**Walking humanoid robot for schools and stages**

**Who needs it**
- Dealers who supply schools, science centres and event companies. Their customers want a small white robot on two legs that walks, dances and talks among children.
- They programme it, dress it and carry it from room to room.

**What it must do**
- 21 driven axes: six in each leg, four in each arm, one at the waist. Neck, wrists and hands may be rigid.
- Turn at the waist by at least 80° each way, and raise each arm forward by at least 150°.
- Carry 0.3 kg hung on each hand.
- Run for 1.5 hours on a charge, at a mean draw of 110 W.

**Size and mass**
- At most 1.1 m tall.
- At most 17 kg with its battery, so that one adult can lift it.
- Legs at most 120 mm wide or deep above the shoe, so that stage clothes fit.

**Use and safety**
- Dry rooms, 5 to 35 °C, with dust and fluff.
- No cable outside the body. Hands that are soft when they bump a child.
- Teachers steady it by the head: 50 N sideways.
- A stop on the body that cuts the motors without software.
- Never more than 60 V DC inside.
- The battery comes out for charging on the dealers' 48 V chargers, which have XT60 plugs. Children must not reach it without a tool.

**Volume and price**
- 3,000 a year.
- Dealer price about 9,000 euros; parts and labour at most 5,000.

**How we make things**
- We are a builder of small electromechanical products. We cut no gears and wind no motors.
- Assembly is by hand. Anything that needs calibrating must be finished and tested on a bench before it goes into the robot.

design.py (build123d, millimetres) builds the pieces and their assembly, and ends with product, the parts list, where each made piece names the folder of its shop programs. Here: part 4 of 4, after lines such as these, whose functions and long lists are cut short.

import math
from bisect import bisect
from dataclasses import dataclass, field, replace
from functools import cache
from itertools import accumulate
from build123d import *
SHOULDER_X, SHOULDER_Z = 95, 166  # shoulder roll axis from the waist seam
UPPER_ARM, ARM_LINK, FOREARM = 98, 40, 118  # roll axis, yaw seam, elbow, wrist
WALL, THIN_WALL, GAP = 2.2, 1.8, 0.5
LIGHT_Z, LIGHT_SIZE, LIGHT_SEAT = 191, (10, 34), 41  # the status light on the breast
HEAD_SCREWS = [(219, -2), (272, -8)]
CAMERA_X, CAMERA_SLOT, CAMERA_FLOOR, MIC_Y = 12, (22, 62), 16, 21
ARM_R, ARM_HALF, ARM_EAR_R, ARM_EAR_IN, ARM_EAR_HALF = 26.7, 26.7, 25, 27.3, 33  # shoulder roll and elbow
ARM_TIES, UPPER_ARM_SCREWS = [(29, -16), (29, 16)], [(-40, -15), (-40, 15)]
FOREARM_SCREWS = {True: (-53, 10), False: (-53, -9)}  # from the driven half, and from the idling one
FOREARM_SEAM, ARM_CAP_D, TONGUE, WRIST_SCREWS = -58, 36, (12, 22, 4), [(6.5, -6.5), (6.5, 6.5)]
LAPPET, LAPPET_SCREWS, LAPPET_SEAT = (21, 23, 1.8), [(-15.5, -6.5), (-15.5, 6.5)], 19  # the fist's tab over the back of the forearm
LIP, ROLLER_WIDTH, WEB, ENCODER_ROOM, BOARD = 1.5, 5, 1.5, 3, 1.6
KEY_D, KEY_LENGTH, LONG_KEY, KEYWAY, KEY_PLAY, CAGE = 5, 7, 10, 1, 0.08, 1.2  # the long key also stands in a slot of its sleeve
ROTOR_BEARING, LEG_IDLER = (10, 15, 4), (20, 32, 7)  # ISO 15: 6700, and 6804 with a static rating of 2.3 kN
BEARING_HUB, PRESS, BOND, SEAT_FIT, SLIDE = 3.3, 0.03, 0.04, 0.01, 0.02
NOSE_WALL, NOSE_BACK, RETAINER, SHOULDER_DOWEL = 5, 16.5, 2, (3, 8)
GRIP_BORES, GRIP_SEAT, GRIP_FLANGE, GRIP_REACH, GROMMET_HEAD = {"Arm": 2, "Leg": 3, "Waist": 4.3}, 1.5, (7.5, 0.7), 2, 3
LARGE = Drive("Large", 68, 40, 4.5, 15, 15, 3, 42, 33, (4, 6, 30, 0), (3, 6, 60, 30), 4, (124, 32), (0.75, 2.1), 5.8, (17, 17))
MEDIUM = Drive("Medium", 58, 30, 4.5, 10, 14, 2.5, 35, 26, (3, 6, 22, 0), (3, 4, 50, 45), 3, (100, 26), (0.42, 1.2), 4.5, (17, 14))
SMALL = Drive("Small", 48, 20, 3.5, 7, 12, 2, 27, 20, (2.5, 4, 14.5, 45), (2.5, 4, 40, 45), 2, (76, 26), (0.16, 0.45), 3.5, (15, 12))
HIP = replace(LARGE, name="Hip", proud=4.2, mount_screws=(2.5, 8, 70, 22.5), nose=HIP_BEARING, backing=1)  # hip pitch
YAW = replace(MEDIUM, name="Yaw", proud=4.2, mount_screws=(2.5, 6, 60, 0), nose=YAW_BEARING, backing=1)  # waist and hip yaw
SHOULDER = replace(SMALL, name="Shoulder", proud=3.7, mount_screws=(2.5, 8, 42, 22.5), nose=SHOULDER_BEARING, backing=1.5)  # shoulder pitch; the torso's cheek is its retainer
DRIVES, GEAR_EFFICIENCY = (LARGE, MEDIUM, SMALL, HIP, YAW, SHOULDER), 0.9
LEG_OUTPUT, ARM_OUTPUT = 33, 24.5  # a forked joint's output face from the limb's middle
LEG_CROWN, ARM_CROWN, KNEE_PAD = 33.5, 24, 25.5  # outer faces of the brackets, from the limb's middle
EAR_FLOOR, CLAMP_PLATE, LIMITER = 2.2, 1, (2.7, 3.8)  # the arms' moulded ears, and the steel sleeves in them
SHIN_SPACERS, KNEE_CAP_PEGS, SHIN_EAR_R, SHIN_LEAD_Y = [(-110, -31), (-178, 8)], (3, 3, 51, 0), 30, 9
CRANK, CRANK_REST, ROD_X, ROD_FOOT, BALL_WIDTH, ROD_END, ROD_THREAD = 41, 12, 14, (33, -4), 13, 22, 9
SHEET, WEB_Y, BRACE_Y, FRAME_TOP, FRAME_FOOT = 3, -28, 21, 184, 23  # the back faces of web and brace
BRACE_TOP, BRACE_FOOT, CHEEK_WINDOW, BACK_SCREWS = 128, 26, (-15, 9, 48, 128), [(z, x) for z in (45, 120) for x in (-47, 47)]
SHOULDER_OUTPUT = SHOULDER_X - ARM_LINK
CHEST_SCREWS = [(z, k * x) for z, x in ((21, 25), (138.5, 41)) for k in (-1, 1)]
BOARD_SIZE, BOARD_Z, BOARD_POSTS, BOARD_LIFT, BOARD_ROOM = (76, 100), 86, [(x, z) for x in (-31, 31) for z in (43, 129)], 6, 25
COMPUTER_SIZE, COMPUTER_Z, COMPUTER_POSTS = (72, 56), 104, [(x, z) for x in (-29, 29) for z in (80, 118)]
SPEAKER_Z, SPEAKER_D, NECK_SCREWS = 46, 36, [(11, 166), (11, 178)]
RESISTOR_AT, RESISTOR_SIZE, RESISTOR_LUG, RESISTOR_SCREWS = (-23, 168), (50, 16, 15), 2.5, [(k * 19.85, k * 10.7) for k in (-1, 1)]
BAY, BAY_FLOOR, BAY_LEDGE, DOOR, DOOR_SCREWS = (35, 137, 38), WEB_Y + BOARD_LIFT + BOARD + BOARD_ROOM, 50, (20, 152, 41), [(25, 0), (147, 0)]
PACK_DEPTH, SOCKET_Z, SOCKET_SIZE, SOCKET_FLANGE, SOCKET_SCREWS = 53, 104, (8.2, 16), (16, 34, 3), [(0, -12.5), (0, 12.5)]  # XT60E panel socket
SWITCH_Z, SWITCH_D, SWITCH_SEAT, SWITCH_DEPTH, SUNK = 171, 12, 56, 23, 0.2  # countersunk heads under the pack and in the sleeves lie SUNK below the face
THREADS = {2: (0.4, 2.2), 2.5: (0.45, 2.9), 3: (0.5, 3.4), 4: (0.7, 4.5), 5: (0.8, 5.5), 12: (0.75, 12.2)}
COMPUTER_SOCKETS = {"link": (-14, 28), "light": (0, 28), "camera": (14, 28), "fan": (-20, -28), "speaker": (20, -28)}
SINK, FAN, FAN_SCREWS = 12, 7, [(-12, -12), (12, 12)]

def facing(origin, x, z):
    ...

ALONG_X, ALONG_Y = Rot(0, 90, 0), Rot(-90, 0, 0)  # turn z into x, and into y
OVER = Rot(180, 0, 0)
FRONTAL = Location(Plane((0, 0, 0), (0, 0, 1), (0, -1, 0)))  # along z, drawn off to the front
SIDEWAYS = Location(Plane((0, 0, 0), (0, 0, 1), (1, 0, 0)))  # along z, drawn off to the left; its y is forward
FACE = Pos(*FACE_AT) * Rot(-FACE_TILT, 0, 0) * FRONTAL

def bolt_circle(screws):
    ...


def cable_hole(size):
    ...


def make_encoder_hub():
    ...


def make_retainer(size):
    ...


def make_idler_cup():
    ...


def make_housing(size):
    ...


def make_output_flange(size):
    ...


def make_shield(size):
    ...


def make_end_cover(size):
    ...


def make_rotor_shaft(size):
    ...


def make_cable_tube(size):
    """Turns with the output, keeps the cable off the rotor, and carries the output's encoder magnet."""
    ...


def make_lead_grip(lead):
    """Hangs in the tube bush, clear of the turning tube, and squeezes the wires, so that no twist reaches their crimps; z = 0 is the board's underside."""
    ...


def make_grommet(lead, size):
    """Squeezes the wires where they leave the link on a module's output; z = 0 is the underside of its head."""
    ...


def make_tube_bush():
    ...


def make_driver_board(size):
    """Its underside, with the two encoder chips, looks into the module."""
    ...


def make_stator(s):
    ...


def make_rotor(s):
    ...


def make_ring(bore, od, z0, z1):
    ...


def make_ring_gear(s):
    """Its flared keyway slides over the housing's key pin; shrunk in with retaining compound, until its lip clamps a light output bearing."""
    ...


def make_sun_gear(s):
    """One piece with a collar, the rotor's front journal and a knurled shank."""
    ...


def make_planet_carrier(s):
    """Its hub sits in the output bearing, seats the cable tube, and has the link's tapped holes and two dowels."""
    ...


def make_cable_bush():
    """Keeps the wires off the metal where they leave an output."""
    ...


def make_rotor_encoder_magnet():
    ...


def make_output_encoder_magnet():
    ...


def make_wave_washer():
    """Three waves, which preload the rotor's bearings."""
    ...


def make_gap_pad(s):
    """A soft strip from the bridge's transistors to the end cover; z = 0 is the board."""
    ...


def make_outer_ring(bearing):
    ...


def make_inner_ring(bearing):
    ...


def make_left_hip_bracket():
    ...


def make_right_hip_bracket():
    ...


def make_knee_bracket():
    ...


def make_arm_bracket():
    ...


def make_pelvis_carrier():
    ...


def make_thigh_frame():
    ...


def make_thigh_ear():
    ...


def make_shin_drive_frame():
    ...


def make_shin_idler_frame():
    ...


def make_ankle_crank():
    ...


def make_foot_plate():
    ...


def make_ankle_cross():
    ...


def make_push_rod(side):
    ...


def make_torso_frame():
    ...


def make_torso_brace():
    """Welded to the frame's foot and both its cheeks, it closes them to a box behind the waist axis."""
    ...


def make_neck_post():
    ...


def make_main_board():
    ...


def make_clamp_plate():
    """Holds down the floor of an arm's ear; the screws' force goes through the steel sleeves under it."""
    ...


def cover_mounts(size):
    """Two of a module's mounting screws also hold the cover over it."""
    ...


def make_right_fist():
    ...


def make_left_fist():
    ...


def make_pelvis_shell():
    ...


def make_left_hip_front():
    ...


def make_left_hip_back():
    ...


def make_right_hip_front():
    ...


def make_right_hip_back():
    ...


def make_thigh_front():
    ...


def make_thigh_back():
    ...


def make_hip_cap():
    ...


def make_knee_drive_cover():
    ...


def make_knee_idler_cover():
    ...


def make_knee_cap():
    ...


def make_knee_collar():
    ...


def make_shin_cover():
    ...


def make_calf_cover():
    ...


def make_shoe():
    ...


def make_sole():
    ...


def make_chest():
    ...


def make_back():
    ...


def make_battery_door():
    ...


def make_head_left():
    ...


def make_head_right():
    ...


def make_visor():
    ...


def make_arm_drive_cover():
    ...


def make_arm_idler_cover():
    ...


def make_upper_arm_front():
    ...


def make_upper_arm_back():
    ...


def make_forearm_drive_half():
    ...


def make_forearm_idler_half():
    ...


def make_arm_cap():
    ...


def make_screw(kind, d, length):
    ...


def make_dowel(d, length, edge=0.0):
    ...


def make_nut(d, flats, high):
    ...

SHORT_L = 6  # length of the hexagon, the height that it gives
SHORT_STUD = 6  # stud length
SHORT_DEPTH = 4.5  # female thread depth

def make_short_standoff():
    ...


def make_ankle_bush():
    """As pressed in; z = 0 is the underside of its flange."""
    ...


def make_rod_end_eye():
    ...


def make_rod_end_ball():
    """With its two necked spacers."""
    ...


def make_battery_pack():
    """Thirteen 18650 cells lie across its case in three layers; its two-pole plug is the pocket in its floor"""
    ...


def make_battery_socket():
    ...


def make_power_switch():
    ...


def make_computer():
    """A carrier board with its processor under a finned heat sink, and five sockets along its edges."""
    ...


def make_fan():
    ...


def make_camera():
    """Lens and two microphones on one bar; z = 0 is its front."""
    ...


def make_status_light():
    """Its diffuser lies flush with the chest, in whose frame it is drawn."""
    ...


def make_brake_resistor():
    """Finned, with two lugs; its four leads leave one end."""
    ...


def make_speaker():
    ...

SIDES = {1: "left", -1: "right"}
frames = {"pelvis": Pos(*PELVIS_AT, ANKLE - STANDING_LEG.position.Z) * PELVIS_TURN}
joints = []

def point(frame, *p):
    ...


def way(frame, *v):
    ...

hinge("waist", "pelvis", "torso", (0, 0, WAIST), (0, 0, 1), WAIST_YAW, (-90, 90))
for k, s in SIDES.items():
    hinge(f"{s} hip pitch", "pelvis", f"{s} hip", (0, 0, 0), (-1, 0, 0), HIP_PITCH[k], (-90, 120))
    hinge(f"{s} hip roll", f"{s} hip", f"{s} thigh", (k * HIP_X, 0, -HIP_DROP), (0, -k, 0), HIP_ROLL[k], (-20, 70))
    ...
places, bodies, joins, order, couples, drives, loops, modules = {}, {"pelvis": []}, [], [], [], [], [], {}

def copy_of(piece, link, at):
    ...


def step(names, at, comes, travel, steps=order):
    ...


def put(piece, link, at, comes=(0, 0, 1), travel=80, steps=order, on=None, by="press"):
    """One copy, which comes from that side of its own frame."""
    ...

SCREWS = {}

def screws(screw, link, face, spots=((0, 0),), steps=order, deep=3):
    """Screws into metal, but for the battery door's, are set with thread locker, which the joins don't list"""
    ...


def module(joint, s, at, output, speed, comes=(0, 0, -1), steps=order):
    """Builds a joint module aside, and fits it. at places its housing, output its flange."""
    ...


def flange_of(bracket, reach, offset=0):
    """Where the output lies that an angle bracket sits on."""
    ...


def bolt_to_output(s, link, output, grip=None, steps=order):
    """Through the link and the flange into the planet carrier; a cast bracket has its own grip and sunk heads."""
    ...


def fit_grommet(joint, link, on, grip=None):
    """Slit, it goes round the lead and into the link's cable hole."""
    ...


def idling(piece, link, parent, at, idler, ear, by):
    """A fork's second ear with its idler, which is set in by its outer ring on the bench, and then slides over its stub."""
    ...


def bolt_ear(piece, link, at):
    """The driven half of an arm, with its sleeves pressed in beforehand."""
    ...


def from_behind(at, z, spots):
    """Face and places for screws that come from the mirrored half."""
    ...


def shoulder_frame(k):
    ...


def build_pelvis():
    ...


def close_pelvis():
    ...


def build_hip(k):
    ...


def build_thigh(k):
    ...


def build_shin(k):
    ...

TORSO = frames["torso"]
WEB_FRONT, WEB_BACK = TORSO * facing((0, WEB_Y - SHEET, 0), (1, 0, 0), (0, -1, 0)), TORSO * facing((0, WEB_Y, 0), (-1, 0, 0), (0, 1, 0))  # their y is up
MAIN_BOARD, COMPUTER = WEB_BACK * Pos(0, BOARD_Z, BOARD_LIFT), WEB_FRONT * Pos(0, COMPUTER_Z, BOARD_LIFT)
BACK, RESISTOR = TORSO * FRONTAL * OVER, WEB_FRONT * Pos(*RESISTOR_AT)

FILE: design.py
def build_torso():
    own = []
    frame = put("Torso frame", "torso", TORSO, steps=own)
    put("Torso brace", "torso", TORSO, (0, 1, 0), steps=own, on=frame, by="weld")
    order.insert(0, {"group": "torso frame", "steps": own})
    step(["@torso frame"], TORSO, (0, 0, 1), 80)
    bolt_to_output(YAW, "torso", modules["waist"]["output"], SHEET)
    fit_grommet("waist", "torso", frame, SHEET)
    for k, s in SIDES.items():
        at = TORSO * facing((k * SHOULDER_OUTPUT, 0, SHOULDER_Z), (0, 0, -1), (k, 0, 0))
        module(f"{s} shoulder pitch", SHOULDER, at, flange_of(shoulder_frame(k), ARM_LINK), 10)
        order[-1] = {"put": order[-1]["put"], "path": [way(TORSO, -6 * k, 0, 0), way(TORSO, 0, 60, 0)]}
        screws(("Sunk", 2.5, 8), "torso", at * Pos(0, 0, SHEET + SHOULDER.bearing_front), bolt_circle(SHOULDER.mount_screws))
    put("Neck post", "torso", TORSO)
    screws(("Button", 3, 6), "torso", WEB_FRONT, NECK_SCREWS)
    put("Brake resistor", "torso", RESISTOR)
    screws(("Button", 2.5, 6), "torso", RESISTOR * Pos(0, 0, RESISTOR_LUG), RESISTOR_SCREWS)
    put("Speaker", "torso", WEB_FRONT * Pos(0, SPEAKER_Z, 0), on=frame, by="glue")
    for face, spots in ((WEB_BACK, BOARD_POSTS), (WEB_FRONT, COMPUTER_POSTS)):
        step([copy_of("Short standoff", "torso", face * Pos(*p)) for p in spots], face, (0, 0, 1), 10)
    put("Main board", "torso", MAIN_BOARD)
    screws(("Button", 3, 5), "torso", WEB_BACK * Pos(0, 0, BOARD_LIFT + BOARD), BOARD_POSTS)
    put("Computer", "torso", COMPUTER)
    screws(("Button", 3, 5), "torso", WEB_FRONT * Pos(0, 0, BOARD_LIFT + BOARD), COMPUTER_POSTS)
    put("Fan", "torso", COMPUTER * Pos(0, 0, BOARD + SINK))
    screws(("Button", 3, 12), "torso", COMPUTER * Pos(0, 0, BOARD + SINK + FAN), FAN_SCREWS)


def close_torso():
    own = []
    breast = put("Chest", "torso", TORSO * FRONTAL, steps=own)
    put("Status light", "torso", TORSO * FRONTAL, (0, 0, -1), 25, own, on=breast, by="glue")
    order.append({"group": "chest", "steps": own})
    step(["@chest"], TORSO * FRONTAL, (0, 0, 1), 80)
    screws(("Tapping", 3.5, 13), "torso", WEB_BACK, [(x, z) for z, x in CHEST_SCREWS], deep=70)
    own = []
    back = put("Back", "torso", TORSO * FRONTAL, steps=own)
    for spot in DOOR_SCREWS:
        put("Door insert", "torso", BACK * Pos(*spot, BAY_LEDGE), travel=30, steps=own, on=back)
    put("Battery socket", "torso", BACK * Pos(SOCKET_Z, 0, BAY_FLOOR + WALL), (0, 0, -1), steps=own)
    screws(("Sunk", 2.5, 5), "torso", BACK * Pos(SOCKET_Z, 0, BAY_FLOOR + WALL - SUNK), SOCKET_SCREWS, own)
    put("Power switch", "torso", BACK * Pos(SWITCH_Z, 0, SWITCH_SEAT), steps=own)
    put("Switch nut", "torso", BACK * Pos(SWITCH_Z, 0, SWITCH_SEAT - WALL) * OVER * Rot(0, 0, 30), travel=30, steps=own)
    order.append({"group": "back", "steps": own})
    step(["@back"], BACK, (0, 0, 1), 80)
    screws(("Button", 3, 6), "torso", BACK * Pos(0, 0, BRACE_Y + 2.5), BACK_SCREWS, deep=45)
    head = [put("Head right", "torso", TORSO * SIDEWAYS, (0, 0, -1)), put("Head left", "torso", TORSO * SIDEWAYS)]
    screws(("Tapping", 2.9, 13), "torso", TORSO * SIDEWAYS * Pos(0, 0, SHEET / 2 + 2), HEAD_SCREWS)
    own, face = [], TORSO * FACE
    glass = put("Visor", "torso", face, steps=own)
    put("Camera", "torso", face * Pos(CAMERA_X, 0, CAMERA_FLOOR - THIN_WALL), (0, 0, -1), steps=own, on=glass, by="glue")
    order.append({"group": "visor", "steps": own})
    step(["@visor"], face, (0, 0, 1), 40)
    joins.extend([glass, half, "glue"] for half in head)  # by double-sided tape, which lets go for service


def arm_joint(joint, link, at, driver, output):
    """Bracket, module and covers of a shoulder or an elbow."""
    bracket = put("Arm bracket", link, at, (-1, 0, 0))
    bolt_to_output(SMALL, link, modules[driver]["output"])
    fit_grommet(driver, link, bracket)
    module(joint, SMALL, at * Pos(0, 0, ARM_OUTPUT), output * Pos(0, 0, ARM_OUTPUT), 10)
    screws(("Sunk", 2.5, 8), link, at * Pos(0, 0, ARM_CROWN), [p for p in bolt_circle(SMALL.mount_screws) if p not in cover_mounts(SMALL)])
    put("Arm drive cover", link, at)
    screws(("Sunk", 2.5, 12), link, at * Pos(0, 0, ARM_CROWN + 2.3), cover_mounts(SMALL))
    put("Arm idler cover", link, at, (0, 0, -1))
    screws(("Tapping", 2.2, 9.5), link, *from_behind(at, -6, ARM_TIES))


def build_arm(k):
    s = SIDES[k]
    upper, fore, elbow = frames[f"{s} upper arm"] * FRONTAL, frames[f"{s} forearm"] * SIDEWAYS, frames[f"{s} lower arm"] * Pos(0, 0, -ARM_LINK) * SIDEWAYS
    yaw = frames[f"{s} upper arm"] * facing((0, 0, -UPPER_ARM), (0, 1, 0), (0, 0, -1))
    for link, parent, at, halves, ties in ((f"{s} upper arm", f"{s} shoulder", upper, ("Upper arm front", "Upper arm back"), (-14, UPPER_ARM_SCREWS)),
                                           (f"{s} forearm", f"{s} lower arm", fore, ("Forearm drive half", "Forearm idler half"), (-10, [FOREARM_SCREWS[False]]))):
        front = bolt_ear(halves[0], link, at)
        if at is upper:
            module(f"{s} arm yaw", SMALL, yaw, flange_of(elbow, ARM_LINK), 10, (1, 0, 0))
        idling(halves[1], link, parent, at, "Small ball bearing", at * OVER * Pos(0, 0, ARM_EAR_IN), "glue")
        screws(("Tapping", 2.2, 9.5), link, *from_behind(at, *ties))
        put("Arm cap", link, at * Pos(0, 0, ARM_EAR_HALF - 1), on=front, by="snap")
        if at is upper:
            screws(("Sunk", 2.5, 8), link, yaw * Pos(0, 0, -2 * GAP), bolt_circle(SMALL.mount_screws))
            arm_joint(f"{s} elbow", f"{s} lower arm", elbow, f"{s} arm yaw", fore)
    screws(("Tapping", 2.2, 9.5), f"{s} forearm", fore * Pos(*FOREARM_SCREWS[True], -10))
    wrist = frames[f"{s} forearm"] * facing((0, 0, -FOREARM), (0, 0, -1), (0, k, 0))
    put(f"{s.title()} fist", f"{s} forearm", wrist, (1, 0, 0), 20)
    screws(("Tapping", 2.2, 13), f"{s} forearm", wrist * Pos(0, 10, 0) * ALONG_Y, WRIST_SCREWS)
    screws(("Tapping", 2.2, 9.5), f"{s} forearm", wrist * Rot(90 - 90 * k, 0, 0) * Pos(0, 0, LAPPET_SEAT), LAPPET_SCREWS)


build_pelvis()
build_torso()
for k, s in SIDES.items():
    arm_joint(f"{s} shoulder roll", f"{s} shoulder", shoulder_frame(k), f"{s} shoulder pitch", frames[f"{s} upper arm"] * FRONTAL)
close_torso()
for k in SIDES:
    build_hip(k)
    build_thigh(k)
    build_shin(k)
    build_arm(k)
close_pelvis()
put("Battery pack", "torso", BACK * Pos(0, 0, BAY_FLOOR + WALL))
put("Battery door", "torso", BACK * Pos(0, 0, BAY_LEDGE))
screws(("Button", 3, 6), "torso", BACK * Pos(0, 0, BAY_LEDGE + 2), DOOR_SCREWS)


# ================================================================ wiring
# Rails. 48 V: the pack, charged outside the robot, through a 15 A fuse, a shunt and the main board's high-side switch, which closes once 22 ohm have
#   charged the drives; then a shunt and a 6.3 A time-lag fuse to each leg (the waist hangs on the left one) and 2 A to each arm. The controller reads the
#   shunts, and holds a leg to 6 A (15 A for 0.5 s) and the drives together to the pack's 10 A (25 A for 2 s): peak torque at full speed is there for one
#   large joint at a time, for four at a third of it. It holds their braking to 14 A, the 770 W that a fused chopper puts, above 55 V, into the resistor
#   on the torso frame. The logic has its own switch and 1 A fuse; from it come 12 V 1.5 A for the computer, and from that 5 V 1 A for camera, fan and
#   loudspeaker. 3.3 V: made on each board by a 100 V converter.
# Stop. The power button, or the brake resistor's thermal switch, opens the drives' switch without software; the controller sees it and holds the logic
#   on until the computer has shut down. A stop by radio lets the robot crouch, and then opens the same switch.
# Motors. Each has its three leads soldered into the driver board on its own module (peak phase current 19, 8 and 2 A), in legs and waist also those of
#   its thermistor. The board's underside reads both encoder rings. There are no brakes. One lead of two supply wires and a CAN pair goes from board
#   to board through the hollow joints. It is held on both sides of each; between the holds its fine-stranded wires lie loose, screened by the steel
#   tube, and take the joint's turn one by one. Its amperes are the most that the controller lets through without end; the whole robot's mean is 2.3 A.
# Sensors. The attitude sensor is on the main board; camera, microphones, status light, fan and loudspeaker plug into the computer.
harnesses = []


def bus_in(joint):
    return {"board": modules[joint]["board"], "ref": "J1", "keyed": "label"}


def bus_on(joint, threaded=True):
    """This end is plugged, and its lead threaded through the tube, while the module is on the bench."""
    return {"board": modules[joint]["board"], "ref": "J2"} | ({"after": modules[joint]["grip"]} if threaded else {})


def main_socket(ref):
    return {"board": "Main board-1", "ref": ref, "keyed": "label"}


def way_points(frame, *spots):
    return [point(frame, *p) for p in spots]


def behind(joint, *spots):
    """Points over a module's driver board: toward its incoming socket, across, and height."""
    m = modules[joint]
    return way_points(m["at"] * Pos(0, 0, m["size"].end) * OVER, *spots)


def hold(frame, at, along, **by):
    return [{**by, "at": point(frame, *at), "along": way(frame, *along)}]


def through(joint):
    """From a module's lead grip along its cable tube: to the grommet on its output, or out of its flange."""
    m = modules[joint]
    seat = m["size"].board_seat
    inside = hold(m["at"], (0, 0, seat + GRIP_REACH / 2), (0, 0, 1), by=m["grip"]) + way_points(m["at"], (0, 0, seat / 2))
    return inside + (hold(m["at"], (0, 0, m["exit"] + GROMMET_HEAD / 2), (0, 0, 1), by=m["grommet"]) if "grommet" in m else way_points(m["at"], (0, 0, -2), (0, 0, 2)))


def passing(joint):
    """From a module's onward socket in a bow to its lead grip, and on through the joint."""
    return behind(joint, (0, 2.5, 3.8)) + through(joint)


def stretches(name, first, last, route, holds, loose=()):
    """Cuts a route of points and holds into runs from hold to hold. All are twisted, except those that loose lists."""
    lengths, runs = iter(LEAD_LENGTHS.get(name) or LEAD_LENGTHS[name.split(" ", 1)[1]]), [[first]]
    for item in route:
        if isinstance(item, dict):
            holds[label := f"hold {len(runs)}"] = item
            runs[-1].append(label)
            runs.append([label])
        else:
            runs[-1].append(item)
    runs[-1].append(last)
    return [{"via": [start, next(lengths), *rest]} | ({} if n in loose else {"cover": "twisted"}) for n, (start, *rest) in enumerate(runs)]


def wires(first, last, size, cores):
    return [[net, f"{first}.{n}", f"{last}.{n}", f"{size} {wire}".strip(), amps] for n, (net, wire, amps) in enumerate(cores, 1)]


def lead(name, after, first, last, route, size, *cores, loose=()):
    holds = {}
    harnesses.append({"name": name.capitalize(), "after": after, "ends": {"a": first, "b": last}, "runs": stretches(name, "a", "b", route, holds, loose), "holds": holds,
                      "wires": wires("a", "b", size, cores)})
    return harnesses[-1]


def bus_cores(amps, rail=None, bus=None):
    """rail and bus name the main board's nets, where the lead starts there."""
    power = "AWG18 PTFE flex" if amps == LEG_AMPS else "AWG24 PTFE flex"
    plus, high, low = (f"{rail}_48V>+48V", f"{bus}H>CANH", f"{bus}L>CANL") if rail else ("+48V", "CANH", "CANL")
    return (plus, f"{power} red", amps), ("GND", f"{power} black", amps), (high, "AWG28 PTFE flex yellow", 0.05), (low, "AWG28 PTFE flex green", 0.05)


def bus_end(end, amps, threaded=True):
    """The housing that doesn't pass the tube goes on after threading. The legs have Micro-Fit contacts 43030-0038, for AWG18 and 8.5 A."""
    return end | ({"fitted_in_place": True} if threaded and "after" not in end else {}) | ({"amps": 8.5} if amps == LEG_AMPS else {})


def bus_lead(name, after, first, last, route, amps, *nets):
    threaded = not name.endswith(("feed", "ankle lead", "left leg lead"))
    return lead(name, after, bus_end(first, amps, threaded), bus_end(last, amps, threaded), route, "", *bus_cores(amps, *nets), loose=((1,) if nets else (0, 1)) * threaded)


def unit_end(copy, by, frame, at, out, row, **more):
    return {"on": copy, "by": by, "at": point(frame, *at), "out": way(frame, *out), "row": way(frame, *row), **more}


def computer_socket(name, by):
    x, y = COMPUTER_SOCKETS[name]
    return unit_end("Computer-1", by, COMPUTER, (x, y, BOARD + 2.75), (0, math.copysign(1, y), 0), (1, 0, 0))


LEG_AMPS, ARM_AMPS = 6, 1.5
LEAD_LENGTHS = {"waist lead": [34, 55, 65], "left leg lead": [95], "right leg lead": [34, 55, 75], "hip lead": [13, 65, 65], "thigh lead": [13, 60, 70, 85], "knee lead": [10.5, 57, 60],
                "shin lead": [13, 60, 33, 85], "ankle lead": [80, 90], "arm feed": [41], "shoulder lead": [14, 48, 33], "arm lead": [14, 96, 65], "elbow lead": [14, 45, 33],
                "computer lead": [42], "fan lead": [80], "speaker lead": [55], "battery lead": [120], "switch lead": [110], "brake lead": [60], "camera lead": [130, 150],
                "light lead": [95]}
PELVIS = frames["pelvis"]
# The leads of both legs pass the waist side by side, as one harness.
waist = bus_lead("waist lead", "Main board-1", main_socket("J3"), bus_in("waist"),
                 way_points(TORSO, (6, -9, 22)) + through("waist")[::-1] + way_points(PELVIS, (0, 2, 38), (0, 14, 35), (0, 28, 32), (0, 35, 38)), LEG_AMPS, "LEFT", "LEFT")
waist["ends"] |= {"c": bus_end(main_socket("J4"), LEG_AMPS), "d": bus_end(bus_in("right hip pitch"), LEG_AMPS)}
waist["runs"] += stretches("right leg lead", "c", "d", way_points(TORSO, (-6, -9, 22)) + through("waist")[::-1]
                           + way_points(PELVIS, (-1, 1, 37), (-3, 10, 28), (-4, 28, 20), (-4, 35, 8)), waist["holds"])[::2]
waist["wires"] += wires("c", "d", "", bus_cores(LEG_AMPS, "RIGHT", "RIGHT"))
bus_lead("left leg lead", "Main board-1", bus_on("waist"), bus_in("left hip pitch"), way_points(PELVIS, (3, -6, 41), (3, -10, 32), (3, 2, 24), (4, 28, 19), (4, 35, 8)), LEG_AMPS)
for k, s in SIDES.items():
    n, hip, thigh, shin, arm = 1 + (k < 0), frames[f"{s} hip"], frames[f"{s} thigh"], frames[f"{s} shin"] * SIDEWAYS, frames[f"{s} upper arm"]
    bus_lead(f"{s} hip lead", f"@{s} hip roll module", bus_on(f"{s} hip pitch"), bus_in(f"{s} hip roll"),
             passing(f"{s} hip pitch") + way_points(hip, (85 * k, 6, -2), (85 * k, 20, -16), (82 * k, 27, -34)), LEG_AMPS)
    bus_lead(f"{s} thigh lead", f"Thigh front-{n}", bus_on(f"{s} hip roll"), bus_in(f"{s} hip yaw"),
             passing(f"{s} hip roll") + way_points(thigh, (0, -46, -8), (0, -44.7, -26), (0, -44, -40), (2, -37, -48))
             + hold(thigh, (3.9, -26, -49.5), (0, 1, 0), tie=f"Thigh front-{n}") + way_points(thigh, (0, 0, -48), (0, 28, -53), (0, 35, -62)), LEG_AMPS)
    bus_lead(f"{s} knee lead", f"@{s} knee module", bus_on(f"{s} hip yaw"), bus_in(f"{s} knee"),
             passing(f"{s} hip yaw") + way_points(frames[f"{s} lower thigh"], (-10, 0, -24), (-24, 0, -42)), LEG_AMPS)
    bus_lead(f"{s} shin lead", f"@{s} idler frame", bus_on(f"{s} knee"), bus_in(f"{s} upper crank"),
             passing(f"{s} knee") + way_points(shin, (-8, 4, 46)) + hold(shin, (-25.5, SHIN_LEAD_Y, 44.1), (-1, 0, 0), tie=f"Shin drive frame-{n}")
             + way_points(shin, (-38, SHIN_LEAD_Y, 40), (-49, SHIN_LEAD_Y, 36), (-58, 18, 35), (-61, 31, 30), (-72, 36, 28)), LEG_AMPS)
    bus_lead(f"{s} ankle lead", f"@{s} idler frame", bus_on(f"{s} upper crank", False), bus_on(f"{s} lower crank", False),
             way_points(shin, (-79, -7, 28), (-84, -18, 28), (-98, -34, 25)) + hold(shin, (-105.9, -34.9, 3), (0, 0, -1), by="tape", on=f"Shin drive frame-{n}")
             + way_points(shin, (-103, -38, -22), (-112, -28, -28), (-136, -23, -28), (-145, -15, -28)), LEG_AMPS)
    for name, source, joint in ((f"{s} shoulder lead", f"{s} shoulder pitch", f"{s} shoulder roll"), (f"{s} elbow lead", f"{s} arm yaw", f"{s} elbow")):
        bus_lead(name, f"@{joint} module", bus_on(source), bus_in(joint), passing(source) + behind(joint, (28, 0, -12), (28, 0, -2), (23, 0, 2.7)), ARM_AMPS)
    bus_lead(f"{s} arm lead", f"@{s} arm yaw module", bus_on(f"{s} shoulder roll"), bus_in(f"{s} arm yaw"),
             passing(f"{s} shoulder roll") + way_points(arm, (0, -29, -7), (0, -29, -22), (6, -28, -35))
             + hold(arm, (11, -19, -40), (0, 1, 0), tie=f"Upper arm front-{n}") + way_points(arm, (8, 0, -40), (2, 19, -41), (0, 25, -48)), ARM_AMPS)
    bus_lead(f"{s} arm feed", "Main board-1", main_socket("J5" if k > 0 else "J6"), bus_in(f"{s} shoulder pitch"), way_points(TORSO, (12 * k, -4, 122), (8 * k, 0, 138)), ARM_AMPS,
             "LARM" if k > 0 else "RARM", "ARMS")
lead("computer lead", "Computer-1", main_socket("J7"), computer_socket("link", "JST PA 4"), way_points(TORSO, (-15, -21, 145), (-15, -30, 149), (-14, -39, 144)), "AWG24 silicone",
     ("+12V", "red", 1), ("GND", "black", 1), ("TX", "white", 0.01), ("RX", "blue", 0.01))
lead("fan lead", "Fan-1", computer_socket("fan", "JST GH 2"), unit_end("Fan-1", "lead", COMPUTER, (-15, -6, BOARD + SINK + 3), (-1, 0, 0), (0, 1, 0), pitch=1),
     way_points(COMPUTER, (-23, -14, 16), (-22, -34, 14), (-20, -39, 8)), "AWG28 PTFE", ("+5V", "red", 0.12), ("GND", "black", 0.12))
lead("speaker lead", "Computer-1", computer_socket("speaker", "JST PH 2"), unit_end("Speaker-1", "solder", WEB_FRONT, (SPEAKER_D / 2, SPEAKER_Z, 1.6), (1, 0, 0.3), (0, 1, 0), pitch=3),
     way_points(WEB_FRONT, (28, 52, 5), (22, 64, 10)), "AWG26 PTFE", ("SPK+", "red", 0.5), ("SPK-", "black", 0.5))
lead("battery lead", "Main board-1", main_socket("J1"), unit_end("Battery socket-1", "solder", BACK, (SOCKET_Z, 0, BAY_FLOOR - SOCKET_FLANGE[2]), (0, 0, -1), (0, 1, 0), pitch=7.2),
     way_points(TORSO, (-44, -12, 66), (-38, -4, 52), (-12, -4, 56), (0, -6, 80), (0, -8, 97)), "AWG16 silicone", ("GND", "black", 8), ("PACK", "red", 8))
lead("switch lead", "Main board-1", main_socket("J2"), unit_end("Power switch-1", "solder", BACK, (SWITCH_Z, 0, SWITCH_SEAT - SWITCH_DEPTH), (0, 0, -1), (0, 1, 0), pitch=5),
     way_points(TORSO, (2, -4, 133), (0, 4, 145), (0, 36, 146), (0, 36, 158), (0, 26, 164)), "AWG26 PTFE", ("ON", "white", 0.01), ("RUN", "blue", 0.01))
lead("brake lead", "Main board-1", main_socket("J8"), unit_end("Brake resistor-1", "lead", RESISTOR, (RESISTOR_SIZE[0] / 2, 0, RESISTOR_SIZE[2] / 2), (1, 0, 0), (0, 1, 0), pitch=2),
     way_points(TORSO, (18, -20, 143), (14, -30, 148), (13, -39, 157), (10, -39, 166)), "AWG20 PTFE",
     ("FEED", "white", 0.01), ("ON", "blue", 0.01), ("BRAKE_48V", "red", 3), ("DUMP", "black", 3))
NECK_WAY = [(18, -46, 160), (12, -35, 184), (8, -17, 204), (8, -9, 224)]
lead("camera lead", "Computer-1", computer_socket("camera", "JST GH 4"),
     unit_end("Camera-1", "JST GH 4", TORSO * FACE, (CAMERA_X, -10, CAMERA_FLOOR - THIN_WALL - 8), (0, 0, -1), (0, 1, 0)),
     way_points(TORSO, *NECK_WAY) + hold(TORSO, (2.6, 0, 245), (0, 0, 1), tie="Neck post-1")
     + way_points(TORSO, (10, -8, 268), (18, 4, 286), (16, 20, 298), (11, 0, 306)), "AWG28 PTFE", ("+5V", "red", 0.2), ("D-", "white", 0.01), ("D+", "green", 0.01), ("GND", "black", 0.2))
lead("light lead", "Computer-1", computer_socket("light", "JST SH 2"), unit_end("Status light-1", "JST SH 2", TORSO, (LIGHT_SIZE[1] / 2 + 1.5, 1.5 - LIGHT_SEAT, LIGHT_Z), (1, 0, 0), (0, 0, 1)),
     way_points(TORSO, (2, -47, 146), (20, -53, 152), (34, -44, 168), (30, -39, 187)), "AWG30 PTFE", ("LED", "blue", 0.01), ("GND", "black", 0.01))


# ================================================================ bill of materials
def made(material, finish, *names):
    return {name: {"folder": name.lower().replace(" ", "_"), "material": material, "finish": finish} for name in names}


def bought(sold_as, material, finish, grams, *threads):
    return {"bought": sold_as, "material": material, "finish": finish, "grams": grams, **({"threads": list(threads)} if threads else {})}


def thread(male, d, z0, z1, at=(0, 0)):
    return {"male": male, "d": d, "pitch": THREADS[d][0], "from": [*at, z0], "to": [*at, z1]}


def bought_bearing(piece, sold_as, grams, outer=0.56):
    return {f"{piece} {which} ring": bought(sold_as, "bearing steel", "ground steel", round(grams * share, 1)) for which, share in (("outer", outer), ("inner", 1 - outer))}


WHITE = "#ececee plastic"
STANDARDS = {"Cap": "ISO4762 M", "Button": "ISO7380 M", "Sunk": "ISO10642 M", "Tapping": "TAPPING "}
pieces = {
    **made("PC-ABS", WHITE, "Head left", "Head right", "Pelvis shell", "Hip cap", "Knee cap", "Knee collar", "Shin cover", "Calf cover", "Arm cap"),
    **made("PC-ABS V0", WHITE, "Chest", "Back", "Battery door"),
    **made("PA6-GF30", WHITE, "Left hip front", "Left hip back", "Right hip front", "Right hip back", "Thigh front", "Thigh back", "Knee drive cover", "Knee idler cover",
           "Arm drive cover", "Arm idler cover", "Upper arm front", "Upper arm back", "Forearm drive half", "Forearm idler half"),
    **made("PA6-GF30", "black plastic", "Encoder hub"),
    **made("PA6", "black plastic", "Tube bush"),
    **made("PC", "#08080c plastic", "Visor"),
    **made("TPU", "#d20a0a plastic", "Shoe"),
    **made("rubber NR", "black rubber", "Sole"),
    **made("silicone", "#efece2 plastic", "Left fist", "Right fist"),
    **made("aluminium A380", "aluminium", "Pelvis carrier", "Thigh frame", "Thigh ear"),
    **made("aluminium 7075-T6", "aluminium", "Hip retainer", "Yaw retainer"),
    **made("aluminium 6061-T6", "aluminium", "Idler cup"),
    **made("alloy steel 42CrMo4", "blackened steel", "Left hip bracket", "Right hip bracket", "Knee bracket", "Arm bracket", "Ankle crank"),
    **made("aluminium A380", "#2a2a2d paint", "Shin drive frame", "Shin idler frame", "Foot plate"),
    **made("structural steel S355", "zinc steel", "Torso frame", "Torso brace", "Neck post"),
    **made("stainless steel 304", "stainless steel", "Small clamp plate"),
    **made("steel C45", "blackened steel", "Ankle cross", "Short push rod", "Long push rod"),
    **made("FR4", "green", "Main board"),
    **bought_bearing("Small ball bearing", "ball bearing 6700-2RS 10 x 15 x 4", 1.9),
    **bought_bearing("Leg idler bearing", "ball bearing 6804-2RS 20 x 32 x 7", 18),
    "Ankle bush": bought("flanged composite bush 8 x 10 x 5.5, flange 15", "mild steel strip with sintered bronze and PTFE lining", "tin-plated steel", 1.9),
    "Rotor encoder magnet": bought("encoder ring magnet 30 x 26 x 1, 20 poles, N35SH", "neodymium", "nickel", 1.3),
    "Output encoder magnet": bought("encoder ring magnet 12 x 7 x 2, diametral, N42SH", "neodymium", "nickel", 1.1),
    "Wave washer": bought("wave washer 12.6 x 14.8, 0.8 high, 12 N at 0.5", "spring steel", "steel", 0.06) | {"flexible": True},
    "Compression limiter": bought("knurled compression limiter 2.7 x 3.8 x 2.2", "steel", "zinc steel", 0.1),
    **{f"{size.name} gap pad": bought("thermal pad strip, 3 W/m K, 2.5 thick and squeezed to 2", "silicone", "grey rubber", 0.9) for size in (LARGE, MEDIUM)},
    "Cable bush": bought("nylon cable bush for a 7 mm hole", "PA6", "black plastic", 0.05),
    **{f"{lead} lead grip": bought(f"sleeved grommet for a hole of 6, bore {bore}", "rubber NBR", "black rubber", 0.1) for lead, bore in GRIP_BORES.items()},
    **{f"{lead} grommet": bought(f"slit strain-relief grommet for a hole of {cable_hole(size)}, bore {GRIP_BORES[lead]}", "rubber NBR", "black rubber", grams)
       for lead, size, grams in (("Arm", SMALL, 0.4), ("Leg", LARGE, 0.8), ("Waist", YAW, 0.8))},
    "Roll pin": {"bought": "ISO2338 8x32"},
    "Key pin": bought(f"cylindrical roller DIN 5402, {KEY_D} x {KEY_LENGTH}", "bearing steel", "ground steel", 1.1),
    "Long key pin": bought(f"cylindrical roller DIN 5402, {KEY_D} x {LONG_KEY}", "bearing steel", "ground steel", 1.5),
    "Shoulder dowel": {"bought": "ISO2338 {}x{}".format(*SHOULDER_DOWEL)},
    "Door insert": {"bought": "INSERT M3x4"},
    "Lock nut": {"bought": "ISO4035 M5", "finish": "blackened steel"},
    "Rod end eye": bought("light female rod end M5 with necked spacers, tilts 22 deg, 3 kN", "steel", "blackened steel", 7, thread(False, 5, ROD_END, ROD_END - ROD_THREAD - 1)),
    "Rod end ball": bought("light female rod end M5 with necked spacers, tilts 22 deg, 3 kN", "bearing steel", "chrome", 4),
    "Short standoff": bought("male-female hexagon standoff M3 x 6 + 6, 5.5 across flats, brass", "brass", "brass", 1.41, thread(True, 3, -0.75, -SHORT_STUD),
                             thread(False, 3, SHORT_L, SHORT_L - SHORT_DEPTH)),
    "Battery pack": bought("lithium-ion battery pack 48 V 3.5 Ah, 13 cells, 10 A and 25 A for 2 s, with protection board, fuse and thermistor", "cells in a PC-ABS case", "dark grey plastic", 820),
    "Battery socket": bought("XT60E two-pole keyed panel socket 60 V 30 A", "PA6, gilt brass", "yellow plastic", 7,
                             *[thread(False, 2.5, -WALL, -WALL - SOCKET_FLANGE[2], p) for p in SOCKET_SCREWS]),
    "Power switch": bought("panel push button 12 mm, latching, flush, 2 A", "stainless steel 304", "stainless steel", 5.8, thread(True, SWITCH_D, 0, -12)),
    "Switch nut": bought("thin panel nut M12x0.75, hexagon 14, 2 thick, brass", "brass", "nickel", 0.9, thread(False, SWITCH_D, 0, 2)),
    "Computer": bought("single-board computer 6 TOPS with radio and heat sink, 12 V 10 W", "FR4, aluminium", "dark grey plastic", 70,
                       *[thread(False, 3, BOARD + SINK, BOARD + SINK - 7, p) for p in FAN_SCREWS]),
    "Fan": bought("axial fan 30 x 30 x 7, 5 V 0.6 W", "PBT", "black plastic", 7),
    "Camera": bought("USB camera module with two microphones, 5 V 1 W", "FR4, glass", "#20242c plastic", 12),
    "Status light": bought("blue LED light bar 3.3 V 10 mA", "PC", "#4a50ff plastic", 1),
    "Brake resistor": bought("aluminium-housed wirewound brake resistor 3.9 ohm 50 W, 500 J a pulse, with a thermal switch that opens at 90 C", "aluminium, ceramic", "aluminium", 32),
    "Speaker": bought("small loudspeaker 36 x 7.5, 8 ohm, 2 W", "steel, ferrite", "black plastic", 14),
    **{name: {"bought": f"{STANDARDS[kind]}{d:g}x{length:g}", "finish": "blackened steel"} for name, (kind, d, length) in SCREWS.items()},
}
for size, (ring_gear, carrier, sun, rollers) in zip(DRIVES, ((53, 150, 4.7, 26), (27, 66, 3.9, 20), (15, 24, 3.4, 15), (51, 213, 4.7, 160), (26, 98, 3.9, 120), (14, 37, 3.4, 40))):
    n = size.name
    gear_set = f"two-stage planetary reducer gear set {size.ring_od} x {size.gears}, {size.ratio}:1, ring ground to h5, hollow sun" + ", long hub" * bool(size.nose)
    pieces |= {
        **made("aluminium 6061-T6", "aluminium", f"{n} housing"),
        **made("aluminium 7075-T6", "aluminium", f"{n} output flange"),
        **made("stainless steel 304", "stainless steel", f"{n} cable tube"),
        **bought_bearing(f"{n} output bearing", "crossed roller bearing {} x {} x {}, sealed".format(*size.rollers), rollers, 0.7 if size.nose else 0.56),
        f"{n} ring gear": bought(gear_set, "nitrided steel", "blackened steel", ring_gear),
        f"{n} planet carrier": bought(gear_set, "hardened steel", "steel", carrier,
                                      *[thread(False, size.output_screws[0], size.hub_face, size.bearing_back - CAGE, p) for p in bolt_circle(size.output_screws)]),
        f"{n} sun gear": bought(gear_set, "hardened steel", "steel", sun),
    }
for size, stator, rotor in ((LARGE, 185, 53), (MEDIUM, 112, 40), (SMALL, 74, 19)):
    n = size.name
    motor = f"frameless torque motor {size.stator_od} x {size.stack}, bore {size.rotor_bore}, 48 V, {size.torque[0]} N m, tooth-wound to order" + ", with thermistor" * (size is not SMALL)
    pieces |= {
        **made("aluminium 6061-T6", "aluminium", f"{n} shield", f"{n} end cover"),
        **made("aluminium 7075-T6", "aluminium", f"{n} rotor shaft"),
        **made("FR4", "green", f"{n} driver board"),
        f"{n} stator": bought(motor, "laminated silicon steel, copper", "copper", stator),
        f"{n} rotor": bought(motor, "steel ring with neodymium magnets", "nickel", rotor),
    }


def copies(piece, shape):
    return [place * shape for place in places[piece]]


if __name__ == "__main__":
    assembly = Compound(children=[
        *copies("Head left", make_head_left()),  # Head left
        *copies("Head right", make_head_right()),  # Head right
        *copies("Pelvis shell", make_pelvis_shell()),  # Pelvis shell
        *copies("Hip cap", make_hip_cap()),  # Hip cap
        *copies("Knee cap", make_knee_cap()),  # Knee cap
        *copies("Knee collar", make_knee_collar()),  # Knee collar
        *copies("Shin cover", make_shin_cover()),  # Shin cover
        *copies("Calf cover", make_calf_cover()),  # Calf cover
        *copies("Arm cap", make_arm_cap()),  # Arm cap
        *copies("Chest", make_chest()),  # Chest
        *copies("Back", make_back()),  # Back
        *copies("Battery door", make_battery_door()),  # Battery door
        *copies("Left hip front", make_left_hip_front()),  # Left hip front
        *copies("Left hip back", make_left_hip_back()),  # Left hip back
        *copies("Right hip front", make_right_hip_front()),  # Right hip front
        *copies("Right hip back", make_right_hip_back()),  # Right hip back
        *copies("Thigh front", make_thigh_front()),  # Thigh front
        *copies("Thigh back", make_thigh_back()),  # Thigh back
        *copies("Knee drive cover", make_knee_drive_cover()),  # Knee drive cover
        *copies("Knee idler cover", make_knee_idler_cover()),  # Knee idler cover
        *copies("Arm drive cover", make_arm_drive_cover()),  # Arm drive cover
        *copies("Arm idler cover", make_arm_idler_cover()),  # Arm idler cover
        *copies("Upper arm front", make_upper_arm_front()),  # Upper arm front
        *copies("Upper arm back", make_upper_arm_back()),  # Upper arm back
        *copies("Forearm drive half", make_forearm_drive_half()),  # Forearm drive half
        *copies("Forearm idler half", make_forearm_idler_half()),  # Forearm idler half
        *copies("Visor", make_visor()),  # Visor
        *copies("Shoe", make_shoe()),  # Shoe
        *copies("Sole", make_sole()),  # Sole
        *copies("Left fist", make_left_fist()),  # Left fist
        *copies("Right fist", make_right_fist()),  # Right fist
        *copies("Pelvis carrier", make_pelvis_carrier()),  # Pelvis carrier
        *copies("Thigh frame", make_thigh_frame()),  # Thigh frame
        *copies("Thigh ear", make_thigh_ear()),  # Thigh ear
        *copies("Idler cup", make_idler_cup()),  # Idler cup
        *copies("Left hip bracket", make_left_hip_bracket()),  # Left hip bracket
        *copies("Right hip bracket", make_right_hip_bracket()),  # Right hip bracket
        *copies("Knee bracket", make_knee_bracket()),  # Knee bracket
        *copies("Arm bracket", make_arm_bracket()),  # Arm bracket
        *copies("Ankle crank", make_ankle_crank()),  # Ankle crank
        *copies("Shin drive frame", make_shin_drive_frame()),  # Shin drive frame
        *copies("Shin idler frame", make_shin_idler_frame()),  # Shin idler frame
        *copies("Foot plate", make_foot_plate()),  # Foot plate
        *copies("Torso frame", make_torso_frame()),  # Torso frame
        *copies("Torso brace", make_torso_brace()),  # Torso brace
        *copies("Neck post", make_neck_post()),  # Neck post
        *copies("Small clamp plate", make_clamp_plate()),  # Small clamp plate
        *copies("Ankle cross", make_ankle_cross()),  # Ankle cross
        *copies("Short push rod", make_push_rod(1)),  # Short push rod
        *copies("Long push rod", make_push_rod(-1)),  # Long push rod
        *copies("Main board", make_main_board()),  # Main board
        *copies("Small ball bearing outer ring", make_outer_ring(ROTOR_BEARING)),  # Small ball bearing outer ring
        *copies("Small ball bearing inner ring", make_inner_ring(ROTOR_BEARING)),  # Small ball bearing inner ring
        *copies("Leg idler bearing outer ring", make_outer_ring(LEG_IDLER)),  # Leg idler bearing outer ring
        *copies("Leg idler bearing inner ring", make_inner_ring(LEG_IDLER)),  # Leg idler bearing inner ring
        *copies("Ankle bush", make_ankle_bush()),  # Ankle bush
        *copies("Wave washer", make_wave_washer()),  # Wave washer
        *copies("Compression limiter", make_ring(LIMITER[0], LIMITER[1] + 2 * PRESS, 0, EAR_FLOOR)),  # Compression limiter
        *copies("Encoder hub", make_encoder_hub()),  # Encoder hub
        *copies("Tube bush", make_tube_bush()),  # Tube bush
        *copies("Rotor encoder magnet", make_rotor_encoder_magnet()),  # Rotor encoder magnet
        *copies("Output encoder magnet", make_output_encoder_magnet()),  # Output encoder magnet
        *copies("Cable bush", make_cable_bush()),  # Cable bush
        *copies("Arm lead grip", make_lead_grip("Arm")),  # Arm lead grip
        *copies("Arm grommet", make_grommet("Arm", SMALL)),  # Arm grommet
        *copies("Leg lead grip", make_lead_grip("Leg")),  # Leg lead grip
        *copies("Leg grommet", make_grommet("Leg", LARGE)),  # Leg grommet
        *copies("Waist lead grip", make_lead_grip("Waist")),  # Waist lead grip
        *copies("Waist grommet", make_grommet("Waist", YAW)),  # Waist grommet
        *copies("Roll pin", make_dowel(8, 32)),  # Roll pin
        *copies("Key pin", make_dowel(KEY_D, KEY_LENGTH, 0.2)),  # Key pin
        *copies("Long key pin", make_dowel(KEY_D, LONG_KEY, 0.2)),  # Long key pin
        *copies("Shoulder dowel", make_dowel(*SHOULDER_DOWEL)),  # Shoulder dowel
        *copies("Door insert", make_ring(3, 4, -4, 0)),  # Door insert
        *copies("Lock nut", make_nut(5, 8, 2.7)),  # Lock nut
        *copies("Rod end eye", make_rod_end_eye()),  # Rod end eye
        *copies("Rod end ball", make_rod_end_ball()),  # Rod end ball
        *copies("Short standoff", make_short_standoff()),  # Short standoff
        *copies("Battery pack", make_battery_pack()),  # Battery pack
        *copies("Battery socket", make_battery_socket()),  # Battery socket
        *copies("Power switch", make_power_switch()),  # Power switch
        *copies("Switch nut", make_nut(SWITCH_D, 14, 2)),  # Switch nut
        *copies("Computer", make_computer()),  # Computer
        *copies("Fan", make_fan()),  # Fan
        *copies("Camera", make_camera()),  # Camera

        *copies("Status light", make_status_light()),  # Status light
        *copies("Speaker", make_speaker()),  # Speaker
        *copies("Brake resistor", make_brake_resistor()),  # Brake resistor
        *copies("Button screw M2.5x6", make_screw("Button", 2.5, 6)),  # Button screw M2.5x6
        *copies("Cap screw M2x20", make_screw("Cap", 2, 20)),  # Cap screw M2x20
        *copies("Cap screw M4x16", make_screw("Cap", 4, 16)),  # Cap screw M4x16
        *copies("Cap screw M2x8", make_screw("Cap", 2, 8)),  # Cap screw M2x8
        *copies("Sunk screw M4x8", make_screw("Sunk", 4, 8)),  # Sunk screw M4x8
        *copies("Button screw M2.5x8", make_screw("Button", 2.5, 8)),  # Button screw M2.5x8
        *copies("Button screw M3x14", make_screw("Button", 3, 14)),  # Button screw M3x14
        *copies("Sunk screw M2.5x8", make_screw("Sunk", 2.5, 8)),  # Sunk screw M2.5x8
        *copies("Button screw M3x6", make_screw("Button", 3, 6)),  # Button screw M3x6
        *copies("Button screw M3x5", make_screw("Button", 3, 5)),  # Button screw M3x5
        *copies("Button screw M3x12", make_screw("Button", 3, 12)),  # Button screw M3x12
        *copies("Sunk screw M2.5x12", make_screw("Sunk", 2.5, 12)),  # Sunk screw M2.5x12
        *copies("Tapping screw 2.2x9.5", make_screw("Tapping", 2.2, 9.5)),  # Tapping screw 2.2x9.5
        *copies("Tapping screw 3.5x13", make_screw("Tapping", 3.5, 13)),  # Tapping screw 3.5x13
        *copies("Sunk screw M2.5x5", make_screw("Sunk", 2.5, 5)),  # Sunk screw M2.5x5
        *copies("Tapping screw 2.9x13", make_screw("Tapping", 2.9, 13)),  # Tapping screw 2.9x13
        *copies("Sunk screw M4x16", make_screw("Sunk", 4, 16)),  # Sunk screw M4x16
        *copies("Sunk screw M3x10", make_screw("Sunk", 3, 10)),  # Sunk screw M3x10
        *copies("Button screw M4x16", make_screw("Button", 4, 16)),  # Button screw M4x16
        *copies("Sunk screw M3x14", make_screw("Sunk", 3, 14)),  # Sunk screw M3x14
        *copies("Cap screw M4x35", make_screw("Cap", 4, 35)),  # Cap screw M4x35
        *copies("Button screw M5x20", make_screw("Button", 5, 20)),  # Button screw M5x20
        *copies("Sunk screw M2.5x6", make_screw("Sunk", 2.5, 6)),  # Sunk screw M2.5x6
        *copies("Button screw M2.5x12", make_screw("Button", 2.5, 12)),  # Button screw M2.5x12
        *copies("Tapping screw 2.2x13", make_screw("Tapping", 2.2, 13)),  # Tapping screw 2.2x13
        *copies("Large housing", make_housing(LARGE)),  # Large housing
        *copies("Large shield", make_shield(LARGE)),  # Large shield
        *copies("Large end cover", make_end_cover(LARGE)),  # Large end cover
        *copies("Large output flange", make_output_flange(LARGE)),  # Large output flange
        *copies("Large rotor shaft", make_rotor_shaft(LARGE)),  # Large rotor shaft
        *copies("Large cable tube", make_cable_tube(LARGE)),  # Large cable tube
        *copies("Large driver board", make_driver_board(LARGE)),  # Large driver board
        *copies("Large output bearing outer ring", make_outer_ring(LARGE.rollers)),  # Large output bearing outer ring
        *copies("Large output bearing inner ring", make_inner_ring(LARGE.rollers)),  # Large output bearing inner ring
        *copies("Large gap pad", make_gap_pad(LARGE)),  # Large gap pad
        *copies("Large stator", make_stator(LARGE)),  # Large stator
        *copies("Large rotor", make_rotor(LARGE)),  # Large rotor
        *copies("Large ring gear", make_ring_gear(LARGE)),  # Large ring gear
        *copies("Large planet carrier", make_planet_carrier(LARGE)),  # Large planet carrier
        *copies("Large sun gear", make_sun_gear(LARGE)),  # Large sun gear
        *copies("Medium housing", make_housing(MEDIUM)),  # Medium housing
        *copies("Medium shield", make_shield(MEDIUM)),  # Medium shield
        *copies("Medium end cover", make_end_cover(MEDIUM)),  # Medium end cover
        *copies("Medium output flange", make_output_flange(MEDIUM)),  # Medium output flange
        *copies("Medium rotor shaft", make_rotor_shaft(MEDIUM)),  # Medium rotor shaft
        *copies("Medium cable tube", make_cable_tube(MEDIUM)),  # Medium cable tube
        *copies("Medium driver board", make_driver_board(MEDIUM)),  # Medium driver board
        *copies("Medium output bearing outer ring", make_outer_ring(MEDIUM.rollers)),  # Medium output bearing outer ring
        *copies("Medium output bearing inner ring", make_inner_ring(MEDIUM.rollers)),  # Medium output bearing inner ring
        *copies("Medium gap pad", make_gap_pad(MEDIUM)),  # Medium gap pad
        *copies("Medium stator", make_stator(MEDIUM)),  # Medium stator
        *copies("Medium rotor", make_rotor(MEDIUM)),  # Medium rotor
        *copies("Medium ring gear", make_ring_gear(MEDIUM)),  # Medium ring gear
        *copies("Medium planet carrier", make_planet_carrier(MEDIUM)),  # Medium planet carrier
        *copies("Medium sun gear", make_sun_gear(MEDIUM)),  # Medium sun gear
        *copies("Small housing", make_housing(SMALL)),  # Small housing
        *copies("Small shield", make_shield(SMALL)),  # Small shield
        *copies("Small end cover", make_end_cover(SMALL)),  # Small end cover
        *copies("Small output flange", make_output_flange(SMALL)),  # Small output flange
        *copies("Small rotor shaft", make_rotor_shaft(SMALL)),  # Small rotor shaft
        *copies("Small cable tube", make_cable_tube(SMALL)),  # Small cable tube
        *copies("Small driver board", make_driver_board(SMALL)),  # Small driver board
        *copies("Small output bearing outer ring", make_outer_ring(SMALL.rollers)),  # Small output bearing outer ring
        *copies("Small output bearing inner ring", make_inner_ring(SMALL.rollers)),  # Small output bearing inner ring
        *copies("Small stator", make_stator(SMALL)),  # Small stator
        *copies("Small rotor", make_rotor(SMALL)),  # Small rotor
        *copies("Small ring gear", make_ring_gear(SMALL)),  # Small ring gear
        *copies("Small planet carrier", make_planet_carrier(SMALL)),  # Small planet carrier
        *copies("Small sun gear", make_sun_gear(SMALL)),  # Small sun gear
        *copies("Yaw housing", make_housing(YAW)),  # Yaw housing
        *copies("Yaw retainer", make_retainer(YAW)),  # Yaw retainer
        *copies("Yaw output flange", make_output_flange(YAW)),  # Yaw output flange
        *copies("Yaw cable tube", make_cable_tube(YAW)),  # Yaw cable tube
        *copies("Yaw output bearing outer ring", make_outer_ring(YAW.rollers)),  # Yaw output bearing outer ring
        *copies("Yaw output bearing inner ring", make_inner_ring(YAW.rollers)),  # Yaw output bearing inner ring
        *copies("Yaw ring gear", make_ring_gear(YAW)),  # Yaw ring gear
        *copies("Yaw planet carrier", make_planet_carrier(YAW)),  # Yaw planet carrier
        *copies("Yaw sun gear", make_sun_gear(YAW)),  # Yaw sun gear
        *copies("Hip housing", make_housing(HIP)),  # Hip housing
        *copies("Hip retainer", make_retainer(HIP)),  # Hip retainer
        *copies("Hip output flange", make_output_flange(HIP)),  # Hip output flange
        *copies("Hip cable tube", make_cable_tube(HIP)),  # Hip cable tube
        *copies("Hip output bearing outer ring", make_outer_ring(HIP.rollers)),  # Hip output bearing outer ring
        *copies("Hip output bearing inner ring", make_inner_ring(HIP.rollers)),  # Hip output bearing inner ring
        *copies("Hip ring gear", make_ring_gear(HIP)),  # Hip ring gear
        *copies("Hip planet carrier", make_planet_carrier(HIP)),  # Hip planet carrier
        *copies("Hip sun gear", make_sun_gear(HIP)),  # Hip sun gear
        *copies("Shoulder housing", make_housing(SHOULDER)),  # Shoulder housing
        *copies("Shoulder output flange", make_output_flange(SHOULDER)),  # Shoulder output flange
        *copies("Shoulder cable tube", make_cable_tube(SHOULDER)),  # Shoulder cable tube
        *copies("Shoulder output bearing outer ring", make_outer_ring(SHOULDER.rollers)),  # Shoulder output bearing outer ring
        *copies("Shoulder output bearing inner ring", make_inner_ring(SHOULDER.rollers)),  # Shoulder output bearing inner ring
        *copies("Shoulder ring gear", make_ring_gear(SHOULDER)),  # Shoulder ring gear
        *copies("Shoulder planet carrier", make_planet_carrier(SHOULDER)),  # Shoulder planet carrier
        *copies("Shoulder sun gear", make_sun_gear(SHOULDER)),  # Shoulder sun gear
    ])

    product = {
        "name": "Small biped robot",
        "yearly": 3000,
        "pieces": pieces,
        "bodies": bodies,
        "joins": joins,
        "joints": joints,
        "loops": loops,
        "couples": couples,
        "drives": drives,
        "tools": [{"on": f"{s.title()} fist-1", "at": point(frames[f"{s} forearm"], 0, 0, -FOREARM - 30), "payload_kg": 0.3} for s in SIDES.values()],
        "balances": True,
        "order": order,
        "harnesses": harnesses,
        "show": [
            {"move": {"waist": 95, "right elbow": -110, "right shoulder pitch": 100, "right shoulder roll": -25, "right arm yaw": -70, "left shoulder roll": -45}, "seconds": 1.1},
            {"move": {"waist": 10, "right elbow": 0, "right shoulder pitch": 30, "left elbow": -100, "left shoulder pitch": 70, "left shoulder roll": -60, "left arm yaw": -36}, "seconds": 1},
            {"move": {"waist": 41, "left hip pitch": 70, "left knee": 60, "left hip yaw": -25, "left hip roll": 12, "left upper crank": -30, "left lower crank": -30,
                      "left elbow": -20, "left shoulder pitch": -30}, "seconds": 1},
            {"move": {"left hip pitch": 0, "left knee": 0, "left hip yaw": 0, "left hip roll": 0, "left upper crank": 0, "left lower crank": 0, "left shoulder pitch": 135, "right shoulder pitch": 165,
                      "left elbow": -80, "right elbow": -90}, "seconds": 1},
            {"move": {"right hip pitch": 25, "right hip roll": 35, "right hip yaw": -20, "right knee": 60, "right upper crank": 20, "right lower crank": 12, "left shoulder roll": -10,
                      "right shoulder roll": 25}, "seconds": 0.9},
            {"move": {j["name"]: 0 for j in joints if "range" in j and "ankle" not in j["name"]}, "seconds": 1.1},
        ],
        "spec": {"grams": 17000, "volts": 48, "watts": 110, "run_hours": 1.5},
    }
